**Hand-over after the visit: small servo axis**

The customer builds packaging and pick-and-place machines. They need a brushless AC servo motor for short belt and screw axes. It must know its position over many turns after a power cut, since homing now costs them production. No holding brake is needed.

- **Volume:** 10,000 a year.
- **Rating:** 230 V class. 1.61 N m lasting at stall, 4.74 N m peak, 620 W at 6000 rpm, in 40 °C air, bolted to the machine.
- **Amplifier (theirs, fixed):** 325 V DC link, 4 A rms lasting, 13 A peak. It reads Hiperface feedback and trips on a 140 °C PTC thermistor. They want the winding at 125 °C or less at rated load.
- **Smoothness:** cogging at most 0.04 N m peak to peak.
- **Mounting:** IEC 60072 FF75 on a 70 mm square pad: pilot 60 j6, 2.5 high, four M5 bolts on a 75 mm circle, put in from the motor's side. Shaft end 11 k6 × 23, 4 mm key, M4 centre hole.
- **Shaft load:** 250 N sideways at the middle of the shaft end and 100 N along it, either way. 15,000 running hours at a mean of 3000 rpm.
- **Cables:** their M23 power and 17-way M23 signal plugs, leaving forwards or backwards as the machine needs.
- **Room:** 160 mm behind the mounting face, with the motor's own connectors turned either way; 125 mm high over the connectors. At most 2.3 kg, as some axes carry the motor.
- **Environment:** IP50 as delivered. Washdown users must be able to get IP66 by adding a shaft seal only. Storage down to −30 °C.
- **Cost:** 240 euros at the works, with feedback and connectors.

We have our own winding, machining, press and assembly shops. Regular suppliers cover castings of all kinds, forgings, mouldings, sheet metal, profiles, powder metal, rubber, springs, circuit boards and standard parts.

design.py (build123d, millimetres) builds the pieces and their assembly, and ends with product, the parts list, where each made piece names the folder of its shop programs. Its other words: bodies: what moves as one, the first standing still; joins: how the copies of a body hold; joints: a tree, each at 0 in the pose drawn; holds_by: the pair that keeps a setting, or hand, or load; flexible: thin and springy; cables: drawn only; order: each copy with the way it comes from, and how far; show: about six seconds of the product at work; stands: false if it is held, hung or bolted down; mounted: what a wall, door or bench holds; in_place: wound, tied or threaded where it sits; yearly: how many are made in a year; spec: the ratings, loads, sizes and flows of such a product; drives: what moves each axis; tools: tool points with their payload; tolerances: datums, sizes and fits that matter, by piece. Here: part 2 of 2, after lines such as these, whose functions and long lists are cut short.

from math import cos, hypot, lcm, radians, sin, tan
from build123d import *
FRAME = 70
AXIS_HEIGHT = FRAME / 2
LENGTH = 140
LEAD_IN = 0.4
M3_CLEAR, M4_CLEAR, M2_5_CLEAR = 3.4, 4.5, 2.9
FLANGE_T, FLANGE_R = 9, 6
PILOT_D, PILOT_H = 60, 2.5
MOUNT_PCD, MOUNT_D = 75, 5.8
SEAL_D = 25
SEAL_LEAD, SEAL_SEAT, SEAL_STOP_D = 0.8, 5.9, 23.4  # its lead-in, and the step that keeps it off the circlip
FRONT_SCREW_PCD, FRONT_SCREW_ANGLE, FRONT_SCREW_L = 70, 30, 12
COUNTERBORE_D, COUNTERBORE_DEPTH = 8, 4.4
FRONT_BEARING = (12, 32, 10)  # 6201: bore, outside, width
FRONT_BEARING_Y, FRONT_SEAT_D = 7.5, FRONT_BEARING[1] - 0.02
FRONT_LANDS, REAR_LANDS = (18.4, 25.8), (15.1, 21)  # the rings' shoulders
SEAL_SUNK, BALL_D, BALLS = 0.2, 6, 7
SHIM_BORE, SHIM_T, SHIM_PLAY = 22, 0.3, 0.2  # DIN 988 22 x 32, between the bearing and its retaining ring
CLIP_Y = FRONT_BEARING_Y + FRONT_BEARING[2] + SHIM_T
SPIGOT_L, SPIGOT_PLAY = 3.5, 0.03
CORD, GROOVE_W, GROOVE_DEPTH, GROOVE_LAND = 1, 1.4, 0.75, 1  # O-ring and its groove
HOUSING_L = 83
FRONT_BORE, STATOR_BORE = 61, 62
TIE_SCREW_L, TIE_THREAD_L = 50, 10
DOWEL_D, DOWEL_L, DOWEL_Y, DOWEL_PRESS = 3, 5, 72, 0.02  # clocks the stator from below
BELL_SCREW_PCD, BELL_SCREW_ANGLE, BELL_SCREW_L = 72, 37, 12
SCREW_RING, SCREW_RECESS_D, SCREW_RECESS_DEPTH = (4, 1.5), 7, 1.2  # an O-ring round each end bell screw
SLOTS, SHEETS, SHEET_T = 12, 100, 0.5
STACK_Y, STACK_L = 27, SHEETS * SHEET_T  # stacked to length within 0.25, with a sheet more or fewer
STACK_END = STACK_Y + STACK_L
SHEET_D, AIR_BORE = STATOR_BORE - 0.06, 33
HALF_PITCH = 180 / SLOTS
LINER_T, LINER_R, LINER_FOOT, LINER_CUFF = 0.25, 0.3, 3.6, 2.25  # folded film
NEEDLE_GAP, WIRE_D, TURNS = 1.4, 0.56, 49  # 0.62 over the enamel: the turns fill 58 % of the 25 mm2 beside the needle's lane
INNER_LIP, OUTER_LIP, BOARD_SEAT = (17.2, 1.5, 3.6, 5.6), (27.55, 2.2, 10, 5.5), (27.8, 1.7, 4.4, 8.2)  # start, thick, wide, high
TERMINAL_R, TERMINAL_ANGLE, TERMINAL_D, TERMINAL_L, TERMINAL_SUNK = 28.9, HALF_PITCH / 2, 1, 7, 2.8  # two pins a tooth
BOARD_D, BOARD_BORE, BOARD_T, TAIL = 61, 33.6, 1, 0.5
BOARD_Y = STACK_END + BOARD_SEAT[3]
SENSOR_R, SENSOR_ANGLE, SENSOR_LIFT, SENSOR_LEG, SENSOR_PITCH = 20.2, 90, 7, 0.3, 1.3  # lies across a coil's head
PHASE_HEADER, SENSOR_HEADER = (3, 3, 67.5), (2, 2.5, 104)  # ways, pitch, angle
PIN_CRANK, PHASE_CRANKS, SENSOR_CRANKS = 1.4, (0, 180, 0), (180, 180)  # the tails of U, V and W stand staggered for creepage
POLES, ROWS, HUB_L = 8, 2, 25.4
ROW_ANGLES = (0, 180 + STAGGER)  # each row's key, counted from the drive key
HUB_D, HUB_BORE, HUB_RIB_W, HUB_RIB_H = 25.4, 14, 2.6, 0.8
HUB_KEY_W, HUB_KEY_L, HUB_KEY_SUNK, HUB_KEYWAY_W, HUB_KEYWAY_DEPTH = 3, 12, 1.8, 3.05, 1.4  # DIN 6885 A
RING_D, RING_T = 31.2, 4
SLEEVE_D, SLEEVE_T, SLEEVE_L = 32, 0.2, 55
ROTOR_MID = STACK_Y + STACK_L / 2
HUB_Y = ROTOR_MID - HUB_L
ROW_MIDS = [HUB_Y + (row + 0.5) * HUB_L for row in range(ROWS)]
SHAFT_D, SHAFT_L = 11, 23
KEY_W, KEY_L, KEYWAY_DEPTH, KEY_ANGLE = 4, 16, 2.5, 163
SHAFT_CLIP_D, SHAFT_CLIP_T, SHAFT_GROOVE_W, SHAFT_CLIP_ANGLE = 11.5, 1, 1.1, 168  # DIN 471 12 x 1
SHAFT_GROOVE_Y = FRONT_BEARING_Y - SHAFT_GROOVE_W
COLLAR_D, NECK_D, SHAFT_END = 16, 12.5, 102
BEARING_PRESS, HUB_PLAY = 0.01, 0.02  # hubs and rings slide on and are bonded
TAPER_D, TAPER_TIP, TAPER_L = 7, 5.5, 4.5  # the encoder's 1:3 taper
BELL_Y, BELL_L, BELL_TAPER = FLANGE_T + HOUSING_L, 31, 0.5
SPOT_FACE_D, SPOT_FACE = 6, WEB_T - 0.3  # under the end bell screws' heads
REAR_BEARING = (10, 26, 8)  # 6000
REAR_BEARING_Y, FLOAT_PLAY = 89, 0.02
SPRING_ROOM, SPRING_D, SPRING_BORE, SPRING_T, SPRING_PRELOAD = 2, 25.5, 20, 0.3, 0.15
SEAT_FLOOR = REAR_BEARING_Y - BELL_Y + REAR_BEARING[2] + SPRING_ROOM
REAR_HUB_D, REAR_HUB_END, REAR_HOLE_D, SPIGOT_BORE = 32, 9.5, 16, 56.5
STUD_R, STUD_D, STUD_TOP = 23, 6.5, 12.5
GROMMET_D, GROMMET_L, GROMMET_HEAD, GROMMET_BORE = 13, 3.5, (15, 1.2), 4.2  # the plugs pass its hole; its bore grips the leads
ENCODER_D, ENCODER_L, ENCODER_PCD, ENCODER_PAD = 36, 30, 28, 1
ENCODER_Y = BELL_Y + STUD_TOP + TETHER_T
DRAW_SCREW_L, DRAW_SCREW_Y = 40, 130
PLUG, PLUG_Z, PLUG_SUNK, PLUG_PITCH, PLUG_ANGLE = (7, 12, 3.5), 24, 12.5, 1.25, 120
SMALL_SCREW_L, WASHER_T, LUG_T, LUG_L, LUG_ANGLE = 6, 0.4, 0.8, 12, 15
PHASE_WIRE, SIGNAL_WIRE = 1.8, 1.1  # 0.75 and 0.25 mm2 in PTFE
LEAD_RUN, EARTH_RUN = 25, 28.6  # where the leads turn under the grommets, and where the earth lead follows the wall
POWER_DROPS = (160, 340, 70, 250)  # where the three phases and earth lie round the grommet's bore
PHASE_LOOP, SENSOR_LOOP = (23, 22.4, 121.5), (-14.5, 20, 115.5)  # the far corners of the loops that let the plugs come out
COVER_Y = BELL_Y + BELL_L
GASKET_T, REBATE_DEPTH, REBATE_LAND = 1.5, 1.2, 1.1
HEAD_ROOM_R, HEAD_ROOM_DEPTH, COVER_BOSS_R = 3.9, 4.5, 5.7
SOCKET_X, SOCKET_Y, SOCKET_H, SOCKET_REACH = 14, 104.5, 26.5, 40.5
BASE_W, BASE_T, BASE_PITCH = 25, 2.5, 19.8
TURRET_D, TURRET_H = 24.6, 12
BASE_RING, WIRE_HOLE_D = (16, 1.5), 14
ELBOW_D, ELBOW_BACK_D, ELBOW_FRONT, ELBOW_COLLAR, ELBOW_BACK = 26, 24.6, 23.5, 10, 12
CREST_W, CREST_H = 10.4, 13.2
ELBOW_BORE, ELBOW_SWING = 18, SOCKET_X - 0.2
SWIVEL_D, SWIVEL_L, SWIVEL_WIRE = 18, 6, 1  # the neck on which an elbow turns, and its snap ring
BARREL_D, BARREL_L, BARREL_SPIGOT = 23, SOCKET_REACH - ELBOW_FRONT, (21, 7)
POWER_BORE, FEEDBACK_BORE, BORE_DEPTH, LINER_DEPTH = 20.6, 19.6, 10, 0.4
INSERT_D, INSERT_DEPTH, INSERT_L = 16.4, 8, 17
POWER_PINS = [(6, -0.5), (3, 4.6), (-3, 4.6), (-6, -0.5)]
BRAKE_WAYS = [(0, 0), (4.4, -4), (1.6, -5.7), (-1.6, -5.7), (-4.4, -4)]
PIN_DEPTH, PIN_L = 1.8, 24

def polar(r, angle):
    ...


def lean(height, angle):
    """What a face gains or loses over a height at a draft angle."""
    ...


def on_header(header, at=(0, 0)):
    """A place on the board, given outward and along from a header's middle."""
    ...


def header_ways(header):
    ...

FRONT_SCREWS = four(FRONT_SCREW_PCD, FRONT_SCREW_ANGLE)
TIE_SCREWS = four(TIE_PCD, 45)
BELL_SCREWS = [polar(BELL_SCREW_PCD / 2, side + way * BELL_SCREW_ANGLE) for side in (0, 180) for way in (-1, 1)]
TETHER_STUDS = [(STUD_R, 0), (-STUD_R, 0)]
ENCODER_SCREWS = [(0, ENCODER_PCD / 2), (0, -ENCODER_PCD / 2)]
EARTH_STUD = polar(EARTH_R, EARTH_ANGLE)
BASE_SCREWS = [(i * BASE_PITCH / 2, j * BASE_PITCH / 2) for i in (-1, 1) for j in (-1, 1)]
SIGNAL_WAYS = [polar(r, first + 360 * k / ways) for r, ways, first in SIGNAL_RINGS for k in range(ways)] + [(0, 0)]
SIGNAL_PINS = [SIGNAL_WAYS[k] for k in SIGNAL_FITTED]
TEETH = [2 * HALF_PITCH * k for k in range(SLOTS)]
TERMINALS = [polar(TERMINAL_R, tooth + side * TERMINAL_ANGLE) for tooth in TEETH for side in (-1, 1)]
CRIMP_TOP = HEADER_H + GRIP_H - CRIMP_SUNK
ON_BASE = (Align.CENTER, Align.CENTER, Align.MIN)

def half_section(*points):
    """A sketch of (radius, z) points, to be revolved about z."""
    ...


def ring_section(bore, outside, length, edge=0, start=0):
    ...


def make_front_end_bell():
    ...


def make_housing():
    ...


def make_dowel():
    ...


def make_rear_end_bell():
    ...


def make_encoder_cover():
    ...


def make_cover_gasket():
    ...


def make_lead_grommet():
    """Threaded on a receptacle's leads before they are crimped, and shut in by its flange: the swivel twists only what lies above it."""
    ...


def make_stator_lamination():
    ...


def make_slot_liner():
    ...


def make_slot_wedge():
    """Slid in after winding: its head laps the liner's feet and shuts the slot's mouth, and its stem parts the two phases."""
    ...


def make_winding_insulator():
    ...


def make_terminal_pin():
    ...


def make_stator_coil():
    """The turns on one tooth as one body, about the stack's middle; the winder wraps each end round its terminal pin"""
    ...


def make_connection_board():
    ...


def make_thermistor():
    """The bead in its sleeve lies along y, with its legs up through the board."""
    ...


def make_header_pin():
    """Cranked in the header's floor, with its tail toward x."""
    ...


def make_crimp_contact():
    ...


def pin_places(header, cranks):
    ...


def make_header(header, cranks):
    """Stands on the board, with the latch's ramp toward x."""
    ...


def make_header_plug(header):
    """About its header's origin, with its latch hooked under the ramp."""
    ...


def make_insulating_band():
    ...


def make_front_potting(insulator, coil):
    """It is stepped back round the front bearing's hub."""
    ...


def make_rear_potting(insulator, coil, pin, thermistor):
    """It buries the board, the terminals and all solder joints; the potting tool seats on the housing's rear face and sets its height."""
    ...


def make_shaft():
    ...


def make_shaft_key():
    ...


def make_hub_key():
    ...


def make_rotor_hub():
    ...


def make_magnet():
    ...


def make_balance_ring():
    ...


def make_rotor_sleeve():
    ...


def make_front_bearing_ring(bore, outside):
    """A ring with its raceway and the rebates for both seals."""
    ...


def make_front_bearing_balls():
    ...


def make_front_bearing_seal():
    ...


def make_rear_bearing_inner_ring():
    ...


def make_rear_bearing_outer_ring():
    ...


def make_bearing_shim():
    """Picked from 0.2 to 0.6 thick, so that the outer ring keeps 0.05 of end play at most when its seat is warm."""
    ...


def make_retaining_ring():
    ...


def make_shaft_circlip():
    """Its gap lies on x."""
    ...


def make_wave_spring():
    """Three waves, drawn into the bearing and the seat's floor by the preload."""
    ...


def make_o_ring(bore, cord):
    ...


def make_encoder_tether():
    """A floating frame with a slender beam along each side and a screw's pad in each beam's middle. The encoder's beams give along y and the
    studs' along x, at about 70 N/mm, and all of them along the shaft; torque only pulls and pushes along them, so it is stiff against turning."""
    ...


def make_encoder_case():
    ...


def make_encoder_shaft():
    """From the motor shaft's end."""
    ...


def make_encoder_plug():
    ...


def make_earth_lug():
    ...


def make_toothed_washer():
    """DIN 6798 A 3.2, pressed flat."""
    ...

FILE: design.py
def make_receptacle_flange():
    bore, cord = BASE_RING
    with BuildPart() as flange:
        with BuildSketch():
            RectangleRounded(BASE_W, BASE_W, 1.5)
        extrude(amount=BASE_T)
        with BuildSketch(Plane.XY.offset(BASE_T)):
            Circle(TURRET_D / 2)
            with Locations(BASE_SCREWS):
                Circle(2.8, mode=Mode.SUBTRACT)
        extrude(amount=TURRET_H - BASE_T)
        Hole(WIRE_HOLE_D / 2)
        with Locations(BASE_SCREWS):
            Hole(M2_5_CLEAR / 2)
        revolve(ring_section(bore, bore + 2.8 * cord, 0.8 * cord), Axis.Z, mode=Mode.SUBTRACT)
        with Locations((0, 0, TURRET_H - SWIVEL_L / 2)):
            Cylinder(SWIVEL_D / 2 + 0.03, SWIVEL_L, mode=Mode.SUBTRACT)
            Torus(SWIVEL_D / 2, SWIVEL_WIRE / 2 + 0.02, mode=Mode.SUBTRACT)
        chamfer(flange.faces().sort_by(Axis.Z)[-1].inner_wires()[0].edges(), 2 * LEAD_IN)
    return flange.part


def make_swivel_ring():
    with BuildPart() as ring:
        with BuildSketch(Plane.XZ), Locations((SWIVEL_D / 2, 0)):
            Circle(SWIVEL_WIRE / 2)
        revolve(axis=Axis.Z, revolution_arc=330)
    return ring.part


def make_receptacle_elbow():
    """Stands on the flange's origin; its mouth looks to -y."""
    bore_axis = Plane((0, 0, SOCKET_H), x_dir=(1, 0, 0), z_dir=(0, -1, 0))
    with BuildPart() as elbow:
        for at, d in ((ELBOW_FRONT, ELBOW_D), (ELBOW_COLLAR, ELBOW_D), (-ELBOW_BACK, ELBOW_BACK_D)):
            with BuildSketch(bore_axis.offset(at)):
                Circle(d / 2)
        loft(ruled=True)
        fillet(elbow.edges().sort_by(Axis.Y)[-1], 1.2)
        chamfer(elbow.edges().sort_by(Axis.Y)[0], 0.6)
        # the flat crest
        for at, wide in ((ELBOW_FRONT - 0.6, CREST_W), (1.5 - ELBOW_BACK, CREST_W - 1)):
            with BuildSketch(bore_axis.offset(at)), Locations((0, CREST_H)):
                Trapezoid(wide + 2 * lean(5, 35), 5, 55, align=(Align.CENTER, Align.MAX))
        loft(ruled=True)
        with Locations((0, 0, TURRET_H + 0.05)):
            Cone(TURRET_D / 2, ELBOW_BACK - 0.4, SOCKET_H - TURRET_H, align=ON_BASE)
        with Locations((0, 0, TURRET_H - SWIVEL_L + 0.05)):
            Cylinder(SWIVEL_D / 2, SWIVEL_L, align=ON_BASE)
        revolve(ring_section(SWIVEL_D - 2 * SWIVEL_WIRE, TURRET_D, SWIVEL_WIRE, start=TURRET_H - (SWIVEL_L + SWIVEL_WIRE) / 2), Axis.Z, mode=Mode.SUBTRACT)
        # the back is eased so that the two elbows swing past each other
        with BuildSketch():
            Rectangle(2 * ELBOW_D, ELBOW_D, align=(Align.CENTER, Align.MIN))
            Circle(ELBOW_SWING, mode=Mode.SUBTRACT)
        extrude(amount=2 * SOCKET_H, mode=Mode.SUBTRACT)
        # crimp slots that lock the barrel, and two round marks beside the crest
        with Locations(bore_axis.offset(ELBOW_FRONT - 6.5)):
            with Locations((0, CREST_H)):
                Box(4.4, 1.6, 1.6, mode=Mode.SUBTRACT)
            with Locations((0, 0, 1), (0, 0, -4)), PolarLocations(ELBOW_D / 2, 2, 30, 240):
                Box(1.6, 6, 1.6, mode=Mode.SUBTRACT)
            with Locations((0, 0, -3)), PolarLocations(ELBOW_D / 2, 2, 52, 152):
                Cylinder(1.3, 0.6, rotation=(0, 90, 0), mode=Mode.SUBTRACT)
        Cylinder(WIRE_HOLE_D / 2, SOCKET_H, align=ON_BASE, mode=Mode.SUBTRACT)
        with Locations(bore_axis.offset(ELBOW_FRONT)):
            CounterBoreHole(ELBOW_BORE / 2, BARREL_SPIGOT[0] / 2, BARREL_SPIGOT[1], ELBOW_FRONT + ELBOW_BACK - 3)
    return elbow.part


def make_receptacle_barrel(bore):
    r, spigot, end = BARREL_D / 2, BARREL_SPIGOT[0] / 2, BARREL_L + BARREL_SPIGOT[1]
    with BuildPart() as barrel:
        revolve(half_section((bore / 2, 0.3), (bore / 2 + 0.3, 0), (r - 0.6, 0), (r - 0.4, 0.3), (r - 0.4, 2.5), (r, 3), (r, BARREL_L - 4.5),
                             (r - 0.6, BARREL_L - 4), (r - 0.6, BARREL_L - 2), (r + 0.3, BARREL_L - 2), (r + 0.3, BARREL_L), (spigot, BARREL_L),
                             (spigot, end), (INSERT_D / 2, end), (INSERT_D / 2, BORE_DEPTH), (bore / 2, BORE_DEPTH)), Axis.Z)
    return barrel.part


def make_power_liner():
    with BuildPart() as liner:
        with BuildSketch():
            Circle(POWER_BORE / 2)
            Circle(POWER_BORE / 2 - 1.1, mode=Mode.SUBTRACT)
            with Locations((0, POWER_BORE / 2 - 1.3)):
                Rectangle(4.4, 1.4)  # key
        extrude(amount=INSERT_DEPTH - LINER_DEPTH)
    return liner.part


def make_feedback_liner():
    with BuildPart() as seal:
        revolve(ring_section(INSERT_D, FEEDBACK_BORE, 1.5), Axis.Z)
    return seal.part


def make_power_insert():
    with BuildPart() as insert:
        Cylinder(INSERT_D / 2, INSERT_L, align=ON_BASE)
        Cylinder(POWER_BORE / 2, BORE_DEPTH - INSERT_DEPTH, align=ON_BASE)
        with Locations(POWER_PINS):
            Hole(1)
        with Locations(BRAKE_WAYS):
            Hole(0.6)
    return insert.part


def make_feedback_insert():
    with BuildPart() as insert:
        Cylinder(INSERT_D / 2, INSERT_L, align=ON_BASE)
        with Locations(SIGNAL_WAYS):
            Hole(0.5)
        with PolarLocations(INSERT_D / 2, 2, 252, 72):
            Box(2.6, 1.6, 4, mode=Mode.SUBTRACT)  # coding notches
        with PolarLocations(INSERT_D / 2, 9, 319, 295):
            Cylinder(0.6, 4, mode=Mode.SUBTRACT)  # the rim's flutes
    return insert.part


def make_pin(d):
    with BuildPart() as pin:
        Cylinder(d / 2, PIN_L, align=ON_BASE)
        fillet(pin.edges().sort_by(Axis.Z)[0], 0.4 * d)
    return pin.part


def make_cap_screw(d, length):
    """ISO 4762."""
    head, key = {3: (5.5, 2.5), 4: (7, 3)}[d]
    with BuildPart() as screw:
        revolve(half_section((0, -length), (0.38 * d, -length), (d / 2, 0.12 * d - length), (d / 2, 0), (head / 2, 0),
                             (head / 2, 0.9 * d), (head / 2 - 0.1 * d, d), (0, d)), Axis.Z)
        with BuildSketch(Plane.XY.offset(d)):
            RegularPolygon(key / 2, 6, major_radius=False)
        extrude(amount=-0.55 * d, mode=Mode.SUBTRACT)
    return screw.part


def make_button_screw(length):
    """ISO 7380, M2.5."""
    with BuildPart() as screw:
        with BuildSketch(Plane.XZ):
            with BuildLine():
                Polyline((0.95, 1.4), (0, 1.4), (0, -length), (0.95, -length), (1.25, 0.3 - length), (1.25, 0), (2.35, 0), (2.35, 0.2))
                ThreePointArc((2.35, 0.2), (1.75, 0.92), (0.95, 1.4))
            make_face()
        revolve(axis=Axis.Z)
        with BuildSketch(Plane.XY.offset(1.4)):
            RegularPolygon(0.75, 6, major_radius=False)
        extrude(amount=-0.9, mode=Mode.SUBTRACT)
    return screw.part


def station(y, at=(0, 0), turn=0):
    """The place of a piece that is built along the motor's axis, y behind the mounting face."""
    return Plane((0, y, AXIS_HEIGHT), x_dir=(-1, 0, 0), z_dir=(0, 1, 0)).location * Location(at, turn)


def on_seat(side, at=(0, 0), up=0):
    """On a receptacle's seat: side -1 is power, 1 is feedback."""
    return Location((side * SOCKET_X + at[0], SOCKET_Y + at[1], FRAME + up))


def mouth(side, depth=0, at=(0, 0)):
    return station(SOCKET_Y - SOCKET_REACH + depth, (at[0] - side * SOCKET_X, at[1] + FRAME / 2 + SOCKET_H))


def point(y, at):
    return station(y, at).position


def wire(d, finish, body, corners):
    """A lead that starts on a body and runs through the corners, each bent round at more than three diameters."""
    radius, through = 3.3 * d, []
    ways = [(b - a).normalized() for a, b in zip(corners, corners[1:])]
    for corner, before, after in zip(corners[1:], ways, ways[1:]):
        reach = lean(radius, before.get_angle(after) / 2)
        through += [(corner - before * reach, before), (corner + after * reach, after)]
    through = [(corners[0], ways[0]), *through, (corners[-1], ways[-1])]
    return {"d": d, "finish": finish, "through": [[body if at.Z > FRAME + TURRET_H else "frame", list(at), list(way)] for at, way in through]}


def from_contact(side, pin, drop, down_to):
    """Corners from a contact's back, down the elbow and through the grommet at drop from its axis, to a height above the motor's axis."""
    start, x, y = mouth(side, PIN_DEPTH + PIN_L, pin).position, side * SOCKET_X - drop[0], SOCKET_Y + drop[1]
    return [start, Vector(x, y, start.Z), Vector(x, y, AXIS_HEIGHT + down_to)]


def into_plug(header, way, y):
    """Corners from y straight forward to one contact of a header's plug."""
    at = on_header(header, header_ways(header)[way])
    return [point(y, at), point(BOARD_Y + BOARD_T + CRIMP_TOP, at)]


def power_leads():
    leads, drops = [], [polar(PHASE_WIRE / 2 ** 0.5, angle) for angle in POWER_DROPS]
    x, height, back = PHASE_LOOP
    for way, (pin, drop) in enumerate(zip(POWER_PINS[:3], drops)):
        rise = (way - 1) * (PHASE_WIRE + 0.2)
        run = [point(back - 10, (x, height + rise)), point(back, (x, height + rise)), *into_plug(PHASE_HEADER, way, back)]
        leads.append(wire(PHASE_WIRE, "black plastic", "power elbow", [*from_contact(POWER, pin, drop, LEAD_RUN - 1 + rise / 2), *run]))
    reach = (EARTH_RUN - EARTH_STUD[0]) / cos(radians(LUG_ANGLE))
    lug = [point(BELL_Y + STUD_TOP + 1.7, Vector(EARTH_STUD) + polar(r, LUG_ANGLE)) for r in (reach, LUG_L - 3)]
    run = [*from_contact(POWER, POWER_PINS[3], drops[3], LEAD_RUN), point(ENCODER_Y + 3, (EARTH_RUN, height - 4)), *lug]
    return [*leads, wire(PHASE_WIRE, "green plastic", "power elbow", run)]


def feedback_leads():
    leads, out, across = [], Vector(polar(1, PLUG_ANGLE)), Vector(polar(1, PLUG_ANGLE - 90))
    for k, pin in enumerate(sorted(SIGNAL_PINS[:8])):
        drop = polar((GROMMET_BORE - SIGNAL_WIRE) / 2, 180 - 45 * k)
        ends = [point(ENCODER_Y + PLUG_Z, out * r + across * (k - 3.5) * PLUG_PITCH) for r in (LEAD_RUN, PLUG_SUNK + PLUG[0])]
        leads.append(wire(SIGNAL_WIRE, "blue plastic", "feedback elbow", [*from_contact(FEEDBACK, pin, drop, LEAD_RUN - drop[1]), *ends]))
    x, height, back = SENSOR_LOOP
    for way, (pin, side) in enumerate(zip(SIGNAL_PINS[8:], (-SIGNAL_WIRE / 2, SIGNAL_WIRE / 2))):
        ends = [point(back, (x, height - side)), *into_plug(SENSOR_HEADER, way, back)]
        leads.append(wire(SIGNAL_WIRE, "white plastic", "feedback elbow", [*from_contact(FEEDBACK, pin, (side, 0), LEAD_RUN - 3), *ends]))
    return leads


def copies(name, count, first=1):
    return [f"{name}-{k}" for k in range(first, count + 1)]


POWER, FEEDBACK = -1, 1
FLIP = Rotation(180, 0, 0)

if __name__ == "__main__":
    lamination, liner, insulator, coil = make_stator_lamination(), make_slot_liner(), make_winding_insulator(), make_stator_coil()
    hub, magnet, balance_ring, bearing_seal = make_rotor_hub(), make_magnet(), make_balance_ring(), make_front_bearing_seal()
    flange, elbow, base_ring, screw_ring = make_receptacle_flange(), make_receptacle_elbow(), make_o_ring(*BASE_RING), make_o_ring(*SCREW_RING)
    power_pin, signal_pin = make_pin(2), make_pin(1)
    front_screw, tie_screw, bell_screw = make_cap_screw(4, FRONT_SCREW_L), make_cap_screw(4, TIE_SCREW_L), make_cap_screw(3, BELL_SCREW_L)
    small_screw, grommet, hub_key = make_button_screw(SMALL_SCREW_L), make_lead_grommet(), make_hub_key()
    wedge, terminal, thermistor = make_slot_wedge(), make_terminal_pin(), make_thermistor()
    header_pin, crimp = make_header_pin(), make_crimp_contact()
    phase_place, sensor_place = (station(BOARD_Y + BOARD_T, on_header(header), header[2]) for header in (PHASE_HEADER, SENSOR_HEADER))
    rows = [(middle, KEY_ANGLE + angle) for middle, angle in zip(ROW_MIDS, ROW_ANGLES)]
    bearing_end, tether_y = FRONT_BEARING_Y + FRONT_BEARING[2], BELL_Y + STUD_TOP
    assembly = Compound(children=[
        station(FLANGE_T) * make_housing(),  # Housing-1
        station(0) * make_front_end_bell(),  # Front end bell-1
        station(BELL_Y) * make_rear_end_bell(),  # Rear end bell-1
        Location((0, DOWEL_Y, 0)) * make_dowel(),  # Stator dowel-1
        *[on_seat(side) * grommet for side in (POWER, FEEDBACK)],  # Lead grommet
        station(COVER_Y) * make_encoder_cover(),  # Encoder cover-1
        station(COVER_Y + (REBATE_DEPTH - GASKET_T) / 2) * make_cover_gasket(),  # Cover gasket-1
        station(FLANGE_T + GROOVE_LAND + GROOVE_W / 2) * make_o_ring(FRONT_BORE - 2 * CORD, CORD),  # Front O-ring-1
        station(BELL_Y - GROOVE_LAND - GROOVE_W / 2) * make_o_ring(STATOR_BORE - 2 * CORD, CORD),  # Rear O-ring-1
        *[station(BELL_Y - SCREW_RECESS_DEPTH / 2, at) * screw_ring for at in BELL_SCREWS],  # Screw O-ring
        *[station(COUNTERBORE_DEPTH, at) * FLIP * front_screw for at in FRONT_SCREWS],  # Flange screw, thread lock
        *[station(BELL_Y + SPOT_FACE, at) * bell_screw for at in BELL_SCREWS],  # End bell screw, thread lock
        *[station(LENGTH - HEAD_ROOM_DEPTH, at) * tie_screw for at in TIE_SCREWS],  # Tie screw, thread lock
        *[station(STACK_Y + k * SHEET_T) * lamination for k in range(SHEETS)],  # Stator lamination
        *[station(STACK_Y - LINER_CUFF, turn=angle + HALF_PITCH) * liner for angle in TEETH],  # Slot liner
        station(STACK_Y, turn=180) * FLIP * insulator,  # Winding insulator-1
        station(STACK_END) * insulator,  # Winding insulator-2
        *[station(STACK_END + OUTER_LIP[3] - TERMINAL_SUNK, at) * terminal for at in TERMINALS],  # Terminal pin
        *[station(ROTOR_MID, turn=angle) * coil for angle in TEETH],  # Stator coil
        *[station(STACK_Y - LINER_CUFF, turn=angle + HALF_PITCH) * wedge for angle in TEETH],  # Slot wedge
        station(BOARD_Y) * make_connection_board(),  # Connection board-1
        station(STACK_END + SENSOR_LIFT, polar(SENSOR_R, SENSOR_ANGLE), SENSOR_ANGLE) * thermistor,  # Thermistor-1
        phase_place * make_header(PHASE_HEADER, PHASE_CRANKS),  # Phase header-1
        *[phase_place * place * header_pin for place in pin_places(PHASE_HEADER, PHASE_CRANKS)],  # Phase header pin
        phase_place * make_header_plug(PHASE_HEADER),  # Phase plug-1
        *[phase_place * Pos(*way, CRIMP_TOP) * crimp for way in header_ways(PHASE_HEADER)],  # Phase crimp contact
        sensor_place * make_header(SENSOR_HEADER, SENSOR_CRANKS),  # Sensor header-1
        *[sensor_place * place * header_pin for place in pin_places(SENSOR_HEADER, SENSOR_CRANKS)],  # Sensor header pin
        sensor_place * make_header_plug(SENSOR_HEADER),  # Sensor plug-1
        *[sensor_place * Pos(*way, CRIMP_TOP) * crimp for way in header_ways(SENSOR_HEADER)],  # Sensor crimp contact
        station(STACK_END) * make_insulating_band(),  # Insulating band-1
        station(STACK_Y, turn=180) * FLIP * make_front_potting(insulator, coil),  # Front potting-1
        station(STACK_END) * make_rear_potting(insulator, coil, terminal, thermistor),  # Rear potting-1
        station(0, turn=KEY_ANGLE) * make_shaft(),  # Shaft-1
        station(-SHAFT_L, polar(SHAFT_D / 2 - KEYWAY_DEPTH, KEY_ANGLE), KEY_ANGLE) * make_shaft_key(),  # Shaft key-1
        *[station(middle, polar(HUB_BORE / 2 - HUB_KEY_SUNK, angle), angle) * hub_key for middle, angle in rows],  # Hub key
        *[station(middle - HUB_L / 2, turn=angle) * hub for middle, angle in rows],  # Rotor hub
        *[station(middle, turn=angle + 360 * k / POLES) * magnet for middle, angle in rows for k in range(POLES)],  # Rotor magnet
        station(HUB_Y - RING_T) * balance_ring,  # Balance ring-1
        station(HUB_Y + ROWS * HUB_L) * balance_ring,  # Balance ring-2
        station(ROTOR_MID - SLEEVE_L / 2) * make_rotor_sleeve(),  # Rotor sleeve-1
        station(FRONT_BEARING_Y) * make_front_bearing_ring(FRONT_LANDS[1], FRONT_BEARING[1]),  # Front bearing outer ring-1
        station(FRONT_BEARING_Y) * make_front_bearing_ring(FRONT_BEARING[0], FRONT_LANDS[0]),  # Front bearing inner ring-1
        station(FRONT_BEARING_Y + FRONT_BEARING[2] / 2) * make_front_bearing_balls(),  # Front bearing balls-1
        station(FRONT_BEARING_Y + SEAL_SUNK) * bearing_seal,  # Front bearing seal-1
        station(bearing_end - SEAL_SUNK) * FLIP * bearing_seal,  # Front bearing seal-2
        station(bearing_end) * make_bearing_shim(),  # Bearing shim-1
        station(CLIP_Y) * make_retaining_ring(),  # Retaining ring-1
        station(SHAFT_GROOVE_Y, turn=SHAFT_CLIP_ANGLE) * make_shaft_circlip(),  # Shaft circlip-1
        station(REAR_BEARING_Y) * make_rear_bearing_outer_ring(),  # Rear bearing outer ring-1
        station(REAR_BEARING_Y) * make_rear_bearing_inner_ring(),  # Rear bearing inner ring-1
        station(BELL_Y + SEAT_FLOOR - SPRING_ROOM / 2) * make_wave_spring(),  # Wave spring-1
        station(tether_y) * make_encoder_tether(),  # Encoder tether-1
        station(ENCODER_Y) * make_encoder_case(),  # Encoder case-1
        station(SHAFT_END) * make_encoder_shaft(),  # Encoder shaft-1
        station(DRAW_SCREW_Y) * make_cap_screw(3, DRAW_SCREW_L),  # Draw screw, thread lock-1
        station(ENCODER_Y + PLUG_Z, polar(PLUG_SUNK, PLUG_ANGLE), PLUG_ANGLE) * make_encoder_plug(),  # Encoder plug-1
        *[station(tether_y, at) * FLIP * small_screw for at in ENCODER_SCREWS],  # Tether screw, thread lock
        *[station(ENCODER_Y, at) * small_screw for at in TETHER_STUDS],  # Tether screw, thread lock
        station(tether_y, EARTH_STUD, LUG_ANGLE) * make_earth_lug(),  # Earth lug-1
        station(tether_y + LUG_T, EARTH_STUD) * make_toothed_washer(),  # Toothed lock washer-1
        station(tether_y + LUG_T + WASHER_T, EARTH_STUD) * make_cap_screw(3, SMALL_SCREW_L),  # Earth screw-1
        on_seat(POWER) * flange,  # Power flange-1
        on_seat(POWER) * elbow,  # Power elbow-1
        on_seat(POWER, up=TURRET_H - SWIVEL_L / 2) * make_swivel_ring(),  # Power snap ring-1
        mouth(POWER) * make_receptacle_barrel(POWER_BORE),  # Power barrel-1
        mouth(POWER, LINER_DEPTH) * make_power_liner(),  # Power liner-1
        mouth(POWER, INSERT_DEPTH) * make_power_insert(),  # Power insert-1
        *[mouth(POWER, PIN_DEPTH, at) * power_pin for at in POWER_PINS],  # Power contact
        on_seat(FEEDBACK) * flange,  # Feedback flange-1
        on_seat(FEEDBACK) * elbow,  # Feedback elbow-1
        on_seat(FEEDBACK, up=TURRET_H - SWIVEL_L / 2) * make_swivel_ring(),  # Feedback snap ring-1
        mouth(FEEDBACK) * make_receptacle_barrel(FEEDBACK_BORE),  # Feedback barrel-1
        mouth(FEEDBACK, BORE_DEPTH - 1.5) * make_feedback_liner(),  # Feedback liner-1
        mouth(FEEDBACK, INSERT_DEPTH) * make_feedback_insert(),  # Feedback insert-1
        *[mouth(FEEDBACK, PIN_DEPTH, at) * signal_pin for at in SIGNAL_PINS],  # Feedback contact
        *[on_seat(side, up=0.4 * BASE_RING[1]) * base_ring for side in (POWER, FEEDBACK)],  # Receptacle O-ring
        *[on_seat(side, at, BASE_T) * small_screw for side in (POWER, FEEDBACK) for at in BASE_SCREWS],  # Receptacle screw, thread lock
    ])

BLACK = "#1e1e22 paint"
POWER_UNIT = "M23 angled rotatable power receptacle, 9 ways, 630 V 28 A"
FEEDBACK_UNIT = "M23 angled rotatable signal receptacle, 17 ways, 125 V 3.6 A"
ENCODER_UNIT = "multi-turn absolute encoder 36 mm, 1:3 taper with draw screw, 128 sin/cos, Hiperface, 9 V 60 mA"
PHASE_HEADER_UNIT, SENSOR_HEADER_UNIT = "latching board header, 3 ways, 3.0 pitch, 600 V 12 A, 150 C", "latching board header, 2 ways, 2.5 pitch, 250 V 4 A, 150 C"
PHASE_PLUG_UNIT, SENSOR_PLUG_UNIT = "keyed latching crimp plug, 3 ways, 3.0 pitch, 600 V 12 A, 150 C", "keyed latching crimp plug, 2 ways, 2.5 pitch, 250 V 4 A, 150 C"
FRONT_BEARING_UNIT = "deep groove ball bearing 6201-2RS C3 with FKM seals, 12 x 32 x 10"
FRONT_BEARING_PARTS = ["Front bearing outer ring-1", "Front bearing inner ring-1", "Front bearing balls-1", *copies("Front bearing seal", 2)]
POWER_HEAD = ["Power elbow-1", "Power snap ring-1", "Power barrel-1", "Power liner-1", "Power insert-1", *copies("Power contact", len(POWER_PINS))]
FEEDBACK_HEAD = ["Feedback elbow-1", "Feedback snap ring-1", "Feedback barrel-1", "Feedback liner-1", "Feedback insert-1", *copies("Feedback contact", len(SIGNAL_PINS))]
LAMINATIONS, COILS, MAGNETS = copies("Stator lamination", SHEETS), copies("Stator coil", SLOTS), copies("Rotor magnet", ROWS * POLES)
LINERS, WEDGES, PINS = copies("Slot liner", SLOTS), copies("Slot wedge", SLOTS), copies("Terminal pin", len(TERMINALS))
PHASE_PINS, SENSOR_PINS = copies("Phase header pin", PHASE_HEADER[0]), copies("Sensor header pin", SENSOR_HEADER[0])
SPIGOT_LANDS = ((GROOVE_LAND + GROOVE_W + SPIGOT_L - LEAD_IN) / 2, GROOVE_LAND / 2)
FRONT_REGISTER = [[0, (FRONT_BORE - SPIGOT_PLAY) / 2, FLANGE_T + land] for land in SPIGOT_LANDS]
REAR_REGISTER = [[0, (STATOR_BORE - SPIGOT_PLAY) / 2, -land] for land in SPIGOT_LANDS]
FRONT_JOURNAL = [0, (FRONT_BEARING[0] + BEARING_PRESS) / 2, FRONT_BEARING_Y + 5]
POTTING = "filled epoxy potting resin, class H, 1 W/m K, cast under vacuum"
FRONT, REAR, ABOVE, BELOW = [0, -1, 0], [0, 1, 0], [0, 0, 1], [0, 0, -1]


def outward(angle):
    return [-cos(radians(angle)), 0, sin(radians(angle))]


product = {
    "name": "Brushless AC servo motor, 70 mm frame",
    "yearly": 10000,
    "pieces": {
        "Housing": {"folder": "housing", "material": "aluminium 6063-T6", "finish": BLACK},
        # bare where it is machined, but its rim is painted black
        "Front end bell": {"folder": "front_end_bell", "material": "aluminium A380", "finish": "aluminium"},
        "Rear end bell": {"folder": "rear_end_bell", "material": "aluminium A380", "finish": BLACK},
        "Encoder cover": {"folder": "encoder_cover", "material": "aluminium A380", "finish": BLACK},
        "Cover gasket": {"folder": "cover_gasket", "material": "rubber FKM", "finish": "black rubber"},
        "Lead grommet": {"folder": "lead_grommet", "material": "silicone", "finish": "grey rubber"},
        "Stator lamination": {"folder": "stator_lamination", "material": "electrical steel M400-50A", "finish": "grey steel"},
        "Slot liner": {"folder": "slot_liner", "material": "PPSU", "finish": "#efe8d2 plastic"},
        "Slot wedge": {"folder": "slot_wedge", "material": "PPSU", "finish": "#efe8d2 plastic"},
        "Insulating band": {"folder": "insulating_band", "material": "PPSU", "finish": "#efe8d2 plastic"},
        "Winding insulator": {"folder": "winding_insulator", "material": "PPS-GF40", "finish": "#e6dfc8 plastic"},
        "Connection board": {"folder": "connection_board", "material": "FR4", "finish": "green plastic"},  # Tg 170, 70 micron copper
        "Shaft": {"folder": "shaft", "material": "steel C45", "finish": "steel"},
        "Rotor hub": {"folder": "rotor_hub", "material": "sintered steel", "finish": "steel"},  # soft-magnetic iron with 0.45 % phosphorus
        "Balance ring": {"folder": "balance_ring", "material": "brass C360", "finish": "brass"},
        "Rotor sleeve": {"folder": "rotor_sleeve", "material": "stainless steel 304", "finish": "stainless steel"},
        "Encoder tether": {"folder": "encoder_tether", "material": "stainless spring steel 301", "finish": "stainless steel"},
        "Stator coil": {"bought": f"enamelled copper wire {WIRE_D}, grade 2, class 200, {TURNS} turns", "material": "copper", "finish": "copper", "grams": 13.6},
        "Terminal pin": {"bought": f"barbed solder pin {TERMINAL_D} x {TERMINAL_L}, tinned brass", "material": "brass C260", "finish": "tin", "grams": 0.05},
        "Front potting": {"bought": POTTING, "finish": "#5a3a22 plastic", "grams": 17},
        "Rear potting": {"bought": POTTING, "finish": "#5a3a22 plastic", "grams": 17},
        "Phase header": {"bought": PHASE_HEADER_UNIT, "finish": "black plastic", "grams": 1},
        "Phase header pin": {"bought": PHASE_HEADER_UNIT, "material": "brass C260", "finish": "tin", "grams": 0.04},
        "Phase plug": {"bought": PHASE_PLUG_UNIT, "material": "PA6", "finish": "black plastic", "grams": 0.9},
        "Phase crimp contact": {"bought": PHASE_PLUG_UNIT, "material": "phosphor bronze", "finish": "tin", "grams": 0.15},
        "Sensor header": {"bought": SENSOR_HEADER_UNIT, "finish": "white plastic", "grams": 0.6},
        "Sensor header pin": {"bought": SENSOR_HEADER_UNIT, "material": "brass C260", "finish": "tin", "grams": 0.04},
        "Sensor plug": {"bought": SENSOR_PLUG_UNIT, "material": "PA6", "finish": "white plastic", "grams": 0.5},
        "Sensor crimp contact": {"bought": SENSOR_PLUG_UNIT, "material": "phosphor bronze", "finish": "tin", "grams": 0.15},
        "Stator dowel": {"bought": f"ISO2338 {DOWEL_D}x{DOWEL_L}", "finish": "stainless steel"},
        "Hub key": {"bought": f"parallel key DIN 6885 A {HUB_KEY_W} x {HUB_KEY_W} x {HUB_KEY_L}", "material": "steel C45", "finish": "steel", "grams": 0.8},
        "Rotor magnet": {"bought": "NdFeB N38UH arc segment 31.5 x 25.5 x 25, ground to 3 -0.05, poles alternating", "finish": "nickel", "grams": 4.7},
        "Thermistor": {"bought": "PTC thermistor DIN 44081, 140 C, sleeved", "finish": "white plastic", "grams": 0.3},
        "Shaft key": {"bought": "parallel key DIN 6885 B 4 x 4 x 16", "material": "steel C45", "finish": "steel", "grams": 2},
        "Front bearing outer ring": {"bought": FRONT_BEARING_UNIT, "material": "bearing steel 100Cr6", "finish": "steel", "grams": 19},
        "Front bearing balls": {"bought": FRONT_BEARING_UNIT, "material": "bearing steel 100Cr6", "finish": "chrome", "grams": 7},
        "Front bearing inner ring": {"bought": FRONT_BEARING_UNIT, "material": "bearing steel 100Cr6", "finish": "steel", "grams": 10},
        "Front bearing seal": {"bought": FRONT_BEARING_UNIT, "material": "rubber FKM", "finish": "#4a1820 plastic", "grams": 0.6},
        "Rear bearing outer ring": {"bought": "BEARING 6000"},  # sealed and C3 like the front one
        "Rear bearing inner ring": {"bought": "BEARING 6000"},

        "Bearing shim": {"bought": f"shim ring DIN 988 {SHIM_BORE} x {FRONT_BEARING[1]} x {SHIM_T}", "material": "steel DC01", "finish": "steel", "grams": 1},
        "Retaining ring": {"bought": "circlip DIN 472 32 x 1.2", "material": "spring steel", "finish": "blackened steel", "grams": 2.3, "flexible": True},
        "Shaft circlip": {"bought": "circlip DIN 471 12 x 1", "material": "spring steel", "finish": "blackened steel", "grams": 0.5, "flexible": True},
        "Wave spring": {"bought": "wave washer 20 x 25.5 x 0.3 for a 26 mm bearing, free height 2.8, 45 N at 2", "material": "spring steel",
                        "finish": "blackened steel", "grams": 0.5, "flexible": True},
        # all O-rings are FKM 75
        "Front O-ring": {"bought": f"ORING {FRONT_BORE - 2 * CORD}x{CORD}"},
        "Rear O-ring": {"bought": f"ORING {STATOR_BORE - 2 * CORD}x{CORD}"},
        "Screw O-ring": {"bought": f"ORING {SCREW_RING[0]}x{SCREW_RING[1]}"},
        "Receptacle O-ring": {"bought": f"ORING {BASE_RING[0]}x{BASE_RING[1]}"},
        "Flange screw, thread lock": {"bought": f"ISO4762 M4x{FRONT_SCREW_L}", "finish": "zinc steel"},
        "Tie screw, thread lock": {"bought": f"ISO4762 M4x{TIE_SCREW_L}", "finish": "blackened steel"},
        "End bell screw, thread lock": {"bought": f"ISO4762 M3x{BELL_SCREW_L}"},
        "Draw screw, thread lock": {"bought": f"ISO4762 M3x{DRAW_SCREW_L}"},
        "Earth screw": {"bought": f"ISO4762 M3x{SMALL_SCREW_L}"},
        "Tether screw, thread lock": {"bought": f"ISO7380 M2.5x{SMALL_SCREW_L}"},
        "Receptacle screw, thread lock": {"bought": f"ISO7380 M2.5x{SMALL_SCREW_L}", "finish": "blackened steel"},
        "Toothed lock washer": {"bought": "toothed lock washer DIN 6798 A 3.2", "material": "spring steel", "finish": "zinc steel", "grams": 0.05},
        "Earth lug": {"bought": "crimp ring terminal DIN 46234 3-1", "material": "copper", "finish": "tin", "grams": 0.5},
        "Encoder case": {"bought": ENCODER_UNIT, "finish": "#2f5f9f plastic", "grams": 55,
                         "threads": [{"male": False, "d": 2.5, "pitch": 0.45, "from": [0, side * ENCODER_PCD / 2, 0],
                                      "to": [0, side * ENCODER_PCD / 2, SMALL_SCREW_L + 1]} for side in (-1, 1)]},
        "Encoder shaft": {"bought": ENCODER_UNIT, "finish": "stainless steel", "grams": 15},
        "Encoder plug": {"bought": "keyed crimp plug, 8 ways, 1.25 pitch, 1 A", "finish": "white plastic", "grams": 0.4},
        "Power flange": {"bought": POWER_UNIT, "material": "zinc", "finish": BLACK, "grams": 18},
        "Power elbow": {"bought": POWER_UNIT, "material": "zinc", "finish": BLACK, "grams": 45},
        "Power snap ring": {"bought": POWER_UNIT, "material": "spring steel", "finish": "steel", "grams": 0.3, "flexible": True},
        "Power barrel": {"bought": POWER_UNIT, "finish": "nickel", "grams": 20},
        "Power liner": {"bought": POWER_UNIT, "material": "PA6", "finish": "#7a1418 plastic", "grams": 0.8},
        "Power insert": {"bought": POWER_UNIT, "material": "PA6", "finish": "black plastic", "grams": 4},
        "Power contact": {"bought": POWER_UNIT, "material": "brass C360", "finish": "gold", "grams": 0.6},
        "Feedback flange": {"bought": FEEDBACK_UNIT, "material": "zinc", "finish": BLACK, "grams": 18},
        "Feedback elbow": {"bought": FEEDBACK_UNIT, "material": "zinc", "finish": BLACK, "grams": 45},
        "Feedback snap ring": {"bought": FEEDBACK_UNIT, "material": "spring steel", "finish": "steel", "grams": 0.3, "flexible": True},
        "Feedback barrel": {"bought": FEEDBACK_UNIT, "finish": "nickel", "grams": 22},
        "Feedback liner": {"bought": FEEDBACK_UNIT, "material": "PA6", "finish": "#3c5238 plastic", "grams": 0.2},
        "Feedback insert": {"bought": FEEDBACK_UNIT, "material": "PA6", "finish": "#b9ad85 plastic", "grams": 4},
        "Feedback contact": {"bought": FEEDBACK_UNIT, "material": "brass C360", "finish": "gold", "grams": 0.2},
    },
    "bodies": {
        "frame": ["Housing-1"],
        "rotor": ["Shaft-1", "Shaft key-1", "Shaft circlip-1", *copies("Hub key", ROWS), *copies("Rotor hub", ROWS), *MAGNETS, *copies("Balance ring", 2),
                  "Rotor sleeve-1", "Front bearing inner ring-1", "Rear bearing inner ring-1", "Encoder shaft-1", "Draw screw, thread lock-1"],
        "power elbow": POWER_HEAD,
        "feedback elbow": FEEDBACK_HEAD,
    },
    "joins": [
        *[[a, b, "glue"] for a, b in zip(LAMINATIONS[1:], LAMINATIONS)],  # the bonding coat, baked all at once on a mandrel that is keyed by the notch
        *[[sheet, "Housing-1", "glue"] for sheet in LAMINATIONS],  # epoxy cured at 120 C: the housing shrinks onto it
        ["Stator dowel-1", "Housing-1", "press"],
        # liners, wedges, band and insulators are bedded in the potting resin
        *[[liner, LAMINATIONS[0], "glue"] for liner in LINERS],
        *[[wedge, liner, "glue"] for wedge, liner in zip(WEDGES, LINERS)],
        ["Insulating band-1", "Housing-1", "glue"],
        ["Winding insulator-1", LAMINATIONS[0], "glue"],
        ["Winding insulator-2", LAMINATIONS[-1], "glue"],
        *[[pin, "Winding insulator-2", "press"] for pin in PINS],
        *[[coil, "Winding insulator-2", "tie"] for coil in COILS],  # wound round a tooth and both insulators
        *[[COILS[k // 2], pin, "solder"] for k, pin in enumerate(PINS)],
        *[[piece, "Connection board-1", "solder"] for piece in (*PINS, "Thermistor-1", *PHASE_PINS, *SENSOR_PINS)],
        *[["Front potting-1", piece, "glue"] for piece in ("Housing-1", "Winding insulator-1")],
        *[["Rear potting-1", piece, "glue"] for piece in ("Winding insulator-2", "Connection board-1")],
        ["Phase plug-1", "Phase header-1", "snap"],
        ["Sensor plug-1", "Sensor header-1", "snap"],
        # the keys clock the rows and carry the torque; retaining compound for 175 C takes up the play
        *[[piece, "Shaft-1", "glue"] for piece in (*copies("Rotor hub", ROWS), *copies("Balance ring", 2))],
        *[[piece, "Shaft-1", "press"] for piece in (*copies("Hub key", ROWS), "Front bearing inner ring-1", "Rear bearing inner ring-1")],
        ["Shaft key-1", "Shaft-1", "press"],  # h9 in P9 is a tight transition fit; the user's hub shuts the key in
        *[[ring, hub, "glue"] for ring, hub in zip(copies("Balance ring", 2), copies("Rotor hub", ROWS))],
        *[[magnet, f"Rotor hub-{k // POLES + 1}", "glue"] for k, magnet in enumerate(MAGNETS)],
        *[["Rotor sleeve-1", magnet, "glue"] for magnet in MAGNETS],
        ["Front bearing outer ring-1", "Front end bell-1", "press"],  # an M6 transition fit between a shoulder and the retaining ring
        ["Encoder plug-1", "Encoder case-1", "press"],  # a friction lock that lets go by hand
    ],
    "joints": [
        {"name": "shaft", "type": "hinge", "on": "frame", "moves": "rotor", "at": [0, FRONT_BEARING_Y, AXIS_HEIGHT], "axis": [0, 1, 0]},
        # each head stays set by the friction of its unit's own seal, and its end stops lie inside the unit
        {"name": "power swivel", "type": "hinge", "on": "frame", "moves": "power elbow", "at": [-SOCKET_X, SOCKET_Y, FRAME + TURRET_H],
         "axis": [0, 0, -1], "range": [0, 180], "holds_by": ["Power flange-1", "Power elbow-1"]},
        {"name": "feedback swivel", "type": "hinge", "on": "frame", "moves": "feedback elbow", "at": [SOCKET_X, SOCKET_Y, FRAME + TURRET_H],
         "axis": [0, 0, 1], "range": [0, 180], "holds_by": ["Feedback flange-1", "Feedback elbow-1"]},
    ],
    # 196 turns a phase on 0.32 mWb a tooth, with the magnets at 100 C, give 0.50 N m per ampere: 1.61 N m at 3.2 A, 4.9 N m at 11 A,
    #   and 185 V between phases at 6000 rpm. The staggered rows cog by 0.025 N m from peak to peak.
    # "rated" is the lasting torque at stall; with speed it falls to 0.99 N m at 6000 rpm, which is the 620 W.
    # Loss at stall: 73 W in the copper (2.4 ohm a phase). At 6000 rpm and 0.99 N m: copper 30 W, iron 30 W, magnets, sleeve and bearings 13 W.
    #   It leaves through potting, stack and housing to the air and the machine's flange at 1.05 K/W: the winding runs at 117 C in air of 40 C.
    "drives": [{"joint": "shaft", "by": ["Stator coil-1", "Rotor sleeve-1"], "rated": 1.61, "peak": 4.74, "speed": 36000, "brake": False}],
    "tools": [{"on": "Shaft-1", "at": [0, -SHAFT_L / 2, AXIS_HEIGHT], "payload_kg": 0.5}],  # a pulley or coupling; the shaft's rated forces are in spec
    # Motor rail: 230 V three-phase from the cabinet's amplifier, 3.2 A lasting and 11 A at peak; power contacts 1 to 3, three leads, phase plug and header,
    #   connection board, four coils in series in each phase, star point. Power contact 4 is protective earth, to the lug on the rear end bell.
    # Feedback rail: 9 V 60 mA from the amplifier; eight feedback contacts (supply, common, sine, cosine and data pairs) to the encoder's plug.
    # Thermistor: two feedback contacts, sensor plug and header, read by the amplifier, which also has the fuses and the stop input. There is no brake or fan.
    # Each receptacle's leads are cut to length and crimped on the bench. They are held by the grommet and by their plug or lug, and lie as drawn:
    #   power on one side of the encoder and signals on the other, clear of the tether.
    "cables": [*power_leads(), *feedback_leads()],
    "order": [
        {"group": "board", "steps": [
            {"put": ["Connection board-1"]},
            {"put": ["Thermistor-1"], "from": FRONT, "travel": 4},
            {"put": ["Phase header-1", *PHASE_PINS], "from": REAR, "travel": 4},
            {"put": ["Sensor header-1", *SENSOR_PINS], "from": REAR, "travel": 4}]},
        {"group": "stator", "steps": [
            {"put": LAMINATIONS[:1]},
            *[{"put": [sheet], "from": REAR, "travel": 2} for sheet in LAMINATIONS[1:]],
            {"put": LINERS, "from": REAR, "travel": 58},
            {"put": ["Winding insulator-1"], "from": FRONT, "travel": 5},
            {"put": ["Winding insulator-2"], "from": REAR, "travel": 5},
            {"put": PINS, "from": REAR, "travel": 9},
            {"put": COILS, "in_place": "wound"},
            {"put": WEDGES, "from": REAR, "travel": 64},
            {"put": ["@board"], "from": REAR, "travel": 70}]},
        # the magnets are laid on from the side, and the finished rotor is balanced by drilling its rings
        {"group": "rotor", "steps": [
            {"put": ["Shaft-1"]},
            {"put": ["Balance ring-1"], "from": REAR, "travel": 82},
            {"put": ["Hub key-1"], "from": outward(KEY_ANGLE + ROW_ANGLES[0]), "travel": 12},
            {"put": ["Rotor hub-1"], "from": REAR, "travel": 80},
            {"put": MAGNETS[:POLES], "from": REAR, "travel": 80},
            {"put": ["Hub key-2"], "from": outward(KEY_ANGLE + ROW_ANGLES[1]), "travel": 12},
            {"put": ["Rotor hub-2"], "from": REAR, "travel": 55},
            {"put": MAGNETS[POLES:], "from": REAR, "travel": 55},
            {"put": ["Balance ring-2"], "from": REAR, "travel": 28},
            {"put": ["Rotor sleeve-1"], "from": REAR, "travel": 82},
            {"put": ["Rear bearing outer ring-1", "Rear bearing inner ring-1"], "from": REAR, "travel": 16}]},
        {"group": "front end", "steps": [
            {"put": ["Front end bell-1"]},
            {"put": FRONT_BEARING_PARTS, "from": REAR, "travel": 16},
            {"put": ["Bearing shim-1"], "from": REAR, "travel": 6},
            {"put": ["Retaining ring-1"], "from": REAR, "travel": 6},
            {"put": ["Front O-ring-1"], "from": REAR, "travel": 14},
            {"put": ["@rotor"], "from": REAR, "travel": 46},
            {"put": ["Shaft circlip-1"], "from": FRONT, "travel": 32}]},
        {"group": "rear end", "steps": [
            {"put": ["Rear end bell-1"]},
            {"put": ["Rear O-ring-1"], "from": FRONT, "travel": 6},
            {"put": ["Wave spring-1"], "from": FRONT, "travel": 14}]},
        {"group": "encoder", "steps": [
            {"put": ["Encoder case-1", "Encoder shaft-1"]},
            {"put": ["Encoder tether-1"], "from": FRONT, "travel": 10},
            {"put": copies("Tether screw, thread lock", 2), "from": FRONT, "travel": 16}]},
        {"put": ["Housing-1"]},
        {"put": ["Stator dowel-1"], "from": BELOW, "travel": 7},
        {"put": ["@stator"], "from": REAR, "travel": 80},
        {"put": ["Insulating band-1"], "from": REAR, "travel": 22},
        {"put": ["Front potting-1", "Rear potting-1"], "in_place": "poured"},
        {"put": ["@front end"], "from": FRONT, "travel": 160},
        {"put": copies("Flange screw, thread lock", 4), "from": FRONT, "travel": 180},
        {"put": copies("Screw O-ring", 4), "from": REAR, "travel": 150},
        {"put": ["@rear end"], "from": REAR, "travel": 165},
        {"put": copies("End bell screw, thread lock", 4), "from": REAR, "travel": 200},
        # plugs and lug drop through the seats' holes ahead of the grommets, and are fitted while the chamber is still empty
        {"put": copies("Lead grommet", 2), "from": ABOVE, "travel": 6},
        {"put": copies("Receptacle O-ring", 2), "from": ABOVE, "travel": 5},
        # each receptacle comes in one piece, and its head is swivelled aside for each screw; here the heads follow the screws
        {"put": ["Power flange-1", "Feedback flange-1"], "from": ABOVE, "travel": 10},
        {"put": copies("Receptacle screw, thread lock", 8), "from": ABOVE, "travel": 20},
        {"put": POWER_HEAD, "from": ABOVE, "travel": 10},
        {"put": FEEDBACK_HEAD, "from": ABOVE, "travel": 36},
        {"put": ["Phase plug-1", *copies("Phase crimp contact", PHASE_HEADER[0])], "from": REAR, "travel": 186},
        {"put": ["Sensor plug-1", *copies("Sensor crimp contact", SENSOR_HEADER[0])], "from": REAR, "travel": 186},
        {"put": ["Earth lug-1"], "from": REAR, "travel": 190},
        {"put": ["Toothed lock washer-1"], "from": REAR, "travel": 194},
        {"put": ["Earth screw-1"], "from": REAR, "travel": 202},
        {"put": ["@encoder"], "from": REAR, "travel": 205},
        {"put": ["Draw screw, thread lock-1"], "from": REAR, "travel": 235},
        {"put": copies("Tether screw, thread lock", 4, 3), "from": REAR, "travel": 215},
        {"put": ["Encoder plug-1"], "path": [[PLUG[0] * way for way in outward(PLUG_ANGLE)], [0, 12, 0]]},
        {"put": ["Cover gasket-1"], "from": REAR, "travel": 240},
        {"put": ["Encoder cover-1"], "from": REAR, "travel": 250},
        {"put": copies("Tie screw, thread lock", 4), "from": REAR, "travel": 285},
        {"put": ["Shaft key-1"], "from": FRONT, "travel": 20},
    ],
    "show": [{"move": {"shaft": 90}, "seconds": 0.7}, {"move": {"shaft": 180}, "seconds": 0.7}, {"move": {"shaft": -45}, "seconds": 1.1},
             {"move": {"shaft": 720}, "seconds": 2, "steady": True}, {"move": {"shaft": 0}, "seconds": 1.5}],
    # At the worst the rotor stands 0.08 off centre and the stack 0.12, in an air gap of 0.5; the lengths held to 0.05 set the wave spring's room and the encoder's place
    "tolerances": {
        "Housing": {"general": "ISO 2768-mK", "datums": [[0, FRAME / 2 - 2, 0], [0, STATOR_BORE / 2, HOUSING_L / 2]],
                    "features": [{"at": [0, STATOR_BORE / 2, HOUSING_L / 2], "size": "H7", "ra": 1.6},
                                 {"at": [0, FRONT_BORE / 2, SPIGOT_L], "size": "H7", "position": 0.03, "ra": 1.6},
                                 {"at": [0, (FRONT_BORE + STATOR_BORE) / 4, STACK_Y - FLANGE_T], "place": 0.05},
                                 {"at": [0, 2 - FRAME / 2, DOWEL_Y - FLANGE_T], "d": DOWEL_D - DOWEL_PRESS, "size": "H7", "position": 0.2},
                                 {"at": [0, FRAME / 2 - 2, HOUSING_L], "place": 0.05}]},
        "Front end bell": {"general": "ISO 2768-mK", "datums": [[0, -FRONT_BORE / 2 - 2, FLANGE_T], FRONT_REGISTER[0]],
                           "features": [*[{"at": land, "size": "h6"} for land in FRONT_REGISTER],
                                        {"at": [0, PILOT_D / 2, -1], "size": [-0.007, 0.012], "position": 0.04},  # j6
                                        {"at": [0, FRONT_SEAT_D / 2, FRONT_BEARING_Y + 5], "size": "H6", "position": 0.03, "ra": 0.8},
                                        {"at": [0, SEAL_D / 2, SEAL_SEAT / 2], "size": "H8", "position": 0.05, "ra": 1.6},
                                        {"at": [0, (SEAL_D + SEAL_STOP_D) / 4, SEAL_SEAT], "place": 0.1},
                                        {"at": [0, SEAL_D / 2 + 2, FRONT_BEARING_Y], "place": 0.05}]},
        "Rear end bell": {"general": "ISO 2768-mK", "datums": [[0, STATOR_BORE / 2 + 2, 0], REAR_REGISTER[0]],
                          "features": [*[{"at": land, "size": "h6"} for land in REAR_REGISTER],
                                       {"at": [0, (REAR_BEARING[1] + FLOAT_PLAY) / 2, 1], "size": "H6", "position": 0.03, "ra": 0.8},
                                       {"at": [0, REAR_HOLE_D / 2 + 2, SEAT_FLOOR], "place": 0.05},
                                       {"at": [STUD_R + 2, 0, STUD_TOP], "place": 0.05}]},
        "Stator lamination": {"general": "ISO 2768-mK", "features": [{"at": [0, SHEET_D / 2, SHEET_T / 2], "size": [-0.05, 0.05]},
                                                                     {"at": [0, AIR_BORE / 2, SHEET_T / 2], "size": "H10", "position": 0.1}]},
        "Shaft": {"general": "ISO 2768-mK", "datums": [[0, COLLAR_D / 2 - 1, FRONT_BEARING_Y + FRONT_BEARING[2]], FRONT_JOURNAL],
                  "features": [{"at": [0, SHAFT_D / 2, -SHAFT_L / 2], "size": [0, 0.012]},  # k6, which begins at +0.001
                               {"at": FRONT_JOURNAL, "size": "h5", "ra": 0.4},
                               {"at": [0, (HUB_BORE - HUB_PLAY) / 2, ROTOR_MID], "size": "h6", "position": 0.02, "ra": 0.8},
                               {"at": [0, (REAR_BEARING[0] + BEARING_PRESS) / 2, REAR_BEARING_Y + 4], "size": "h5", "position": 0.01, "ra": 0.4},
                               {"at": [0, NECK_D / 2 - 0.5, REAR_BEARING_Y], "place": 0.05},
                               # the taper is ground with the journals to 0.01 of run-out and Ra 0.4; its plug gauge stands within 0.05 of this end face
                               {"at": [0, TAPER_D / 2 + 0.5, SHAFT_END], "place": 0.05}]},
        "Rotor hub": {"general": "ISO 2768-mK", "features": [{"at": [0, HUB_BORE / 2, HUB_L / 2], "size": "H7"}]},
        "Balance ring": {"general": "ISO 2768-mK", "features": [{"at": [0, HUB_BORE / 2, RING_T / 2], "size": "H7"}]},
    },
    "stands": False,
    "mounted": ["Front end bell-1"],
    # watts: at the shaft; celsius: from cold storage to the winding at rated torque
    "spec": {"size": [FRAME, LENGTH + SHAFT_L, 109], "grams": 2000, "volts": 230, "watts": 620, "rpm": 6000, "ip": 50, "celsius": [-30, 125],
             "mates": [["Front end bell-1", f"PCD {MOUNT_PCD}"], ["Shaft-1", "M4"]],
             "loads": [{"joint": "shaft", "newton_metres": 4.74}, {"on": "Shaft-1", "newtons": 250, "way": [0, 0, -1], "at": [0, -SHAFT_L / 2, AXIS_HEIGHT]},
                       {"on": "Shaft-1", "newtons": 100, "way": REAR, "at": [0, -SHAFT_L, AXIS_HEIGHT]}]},
}
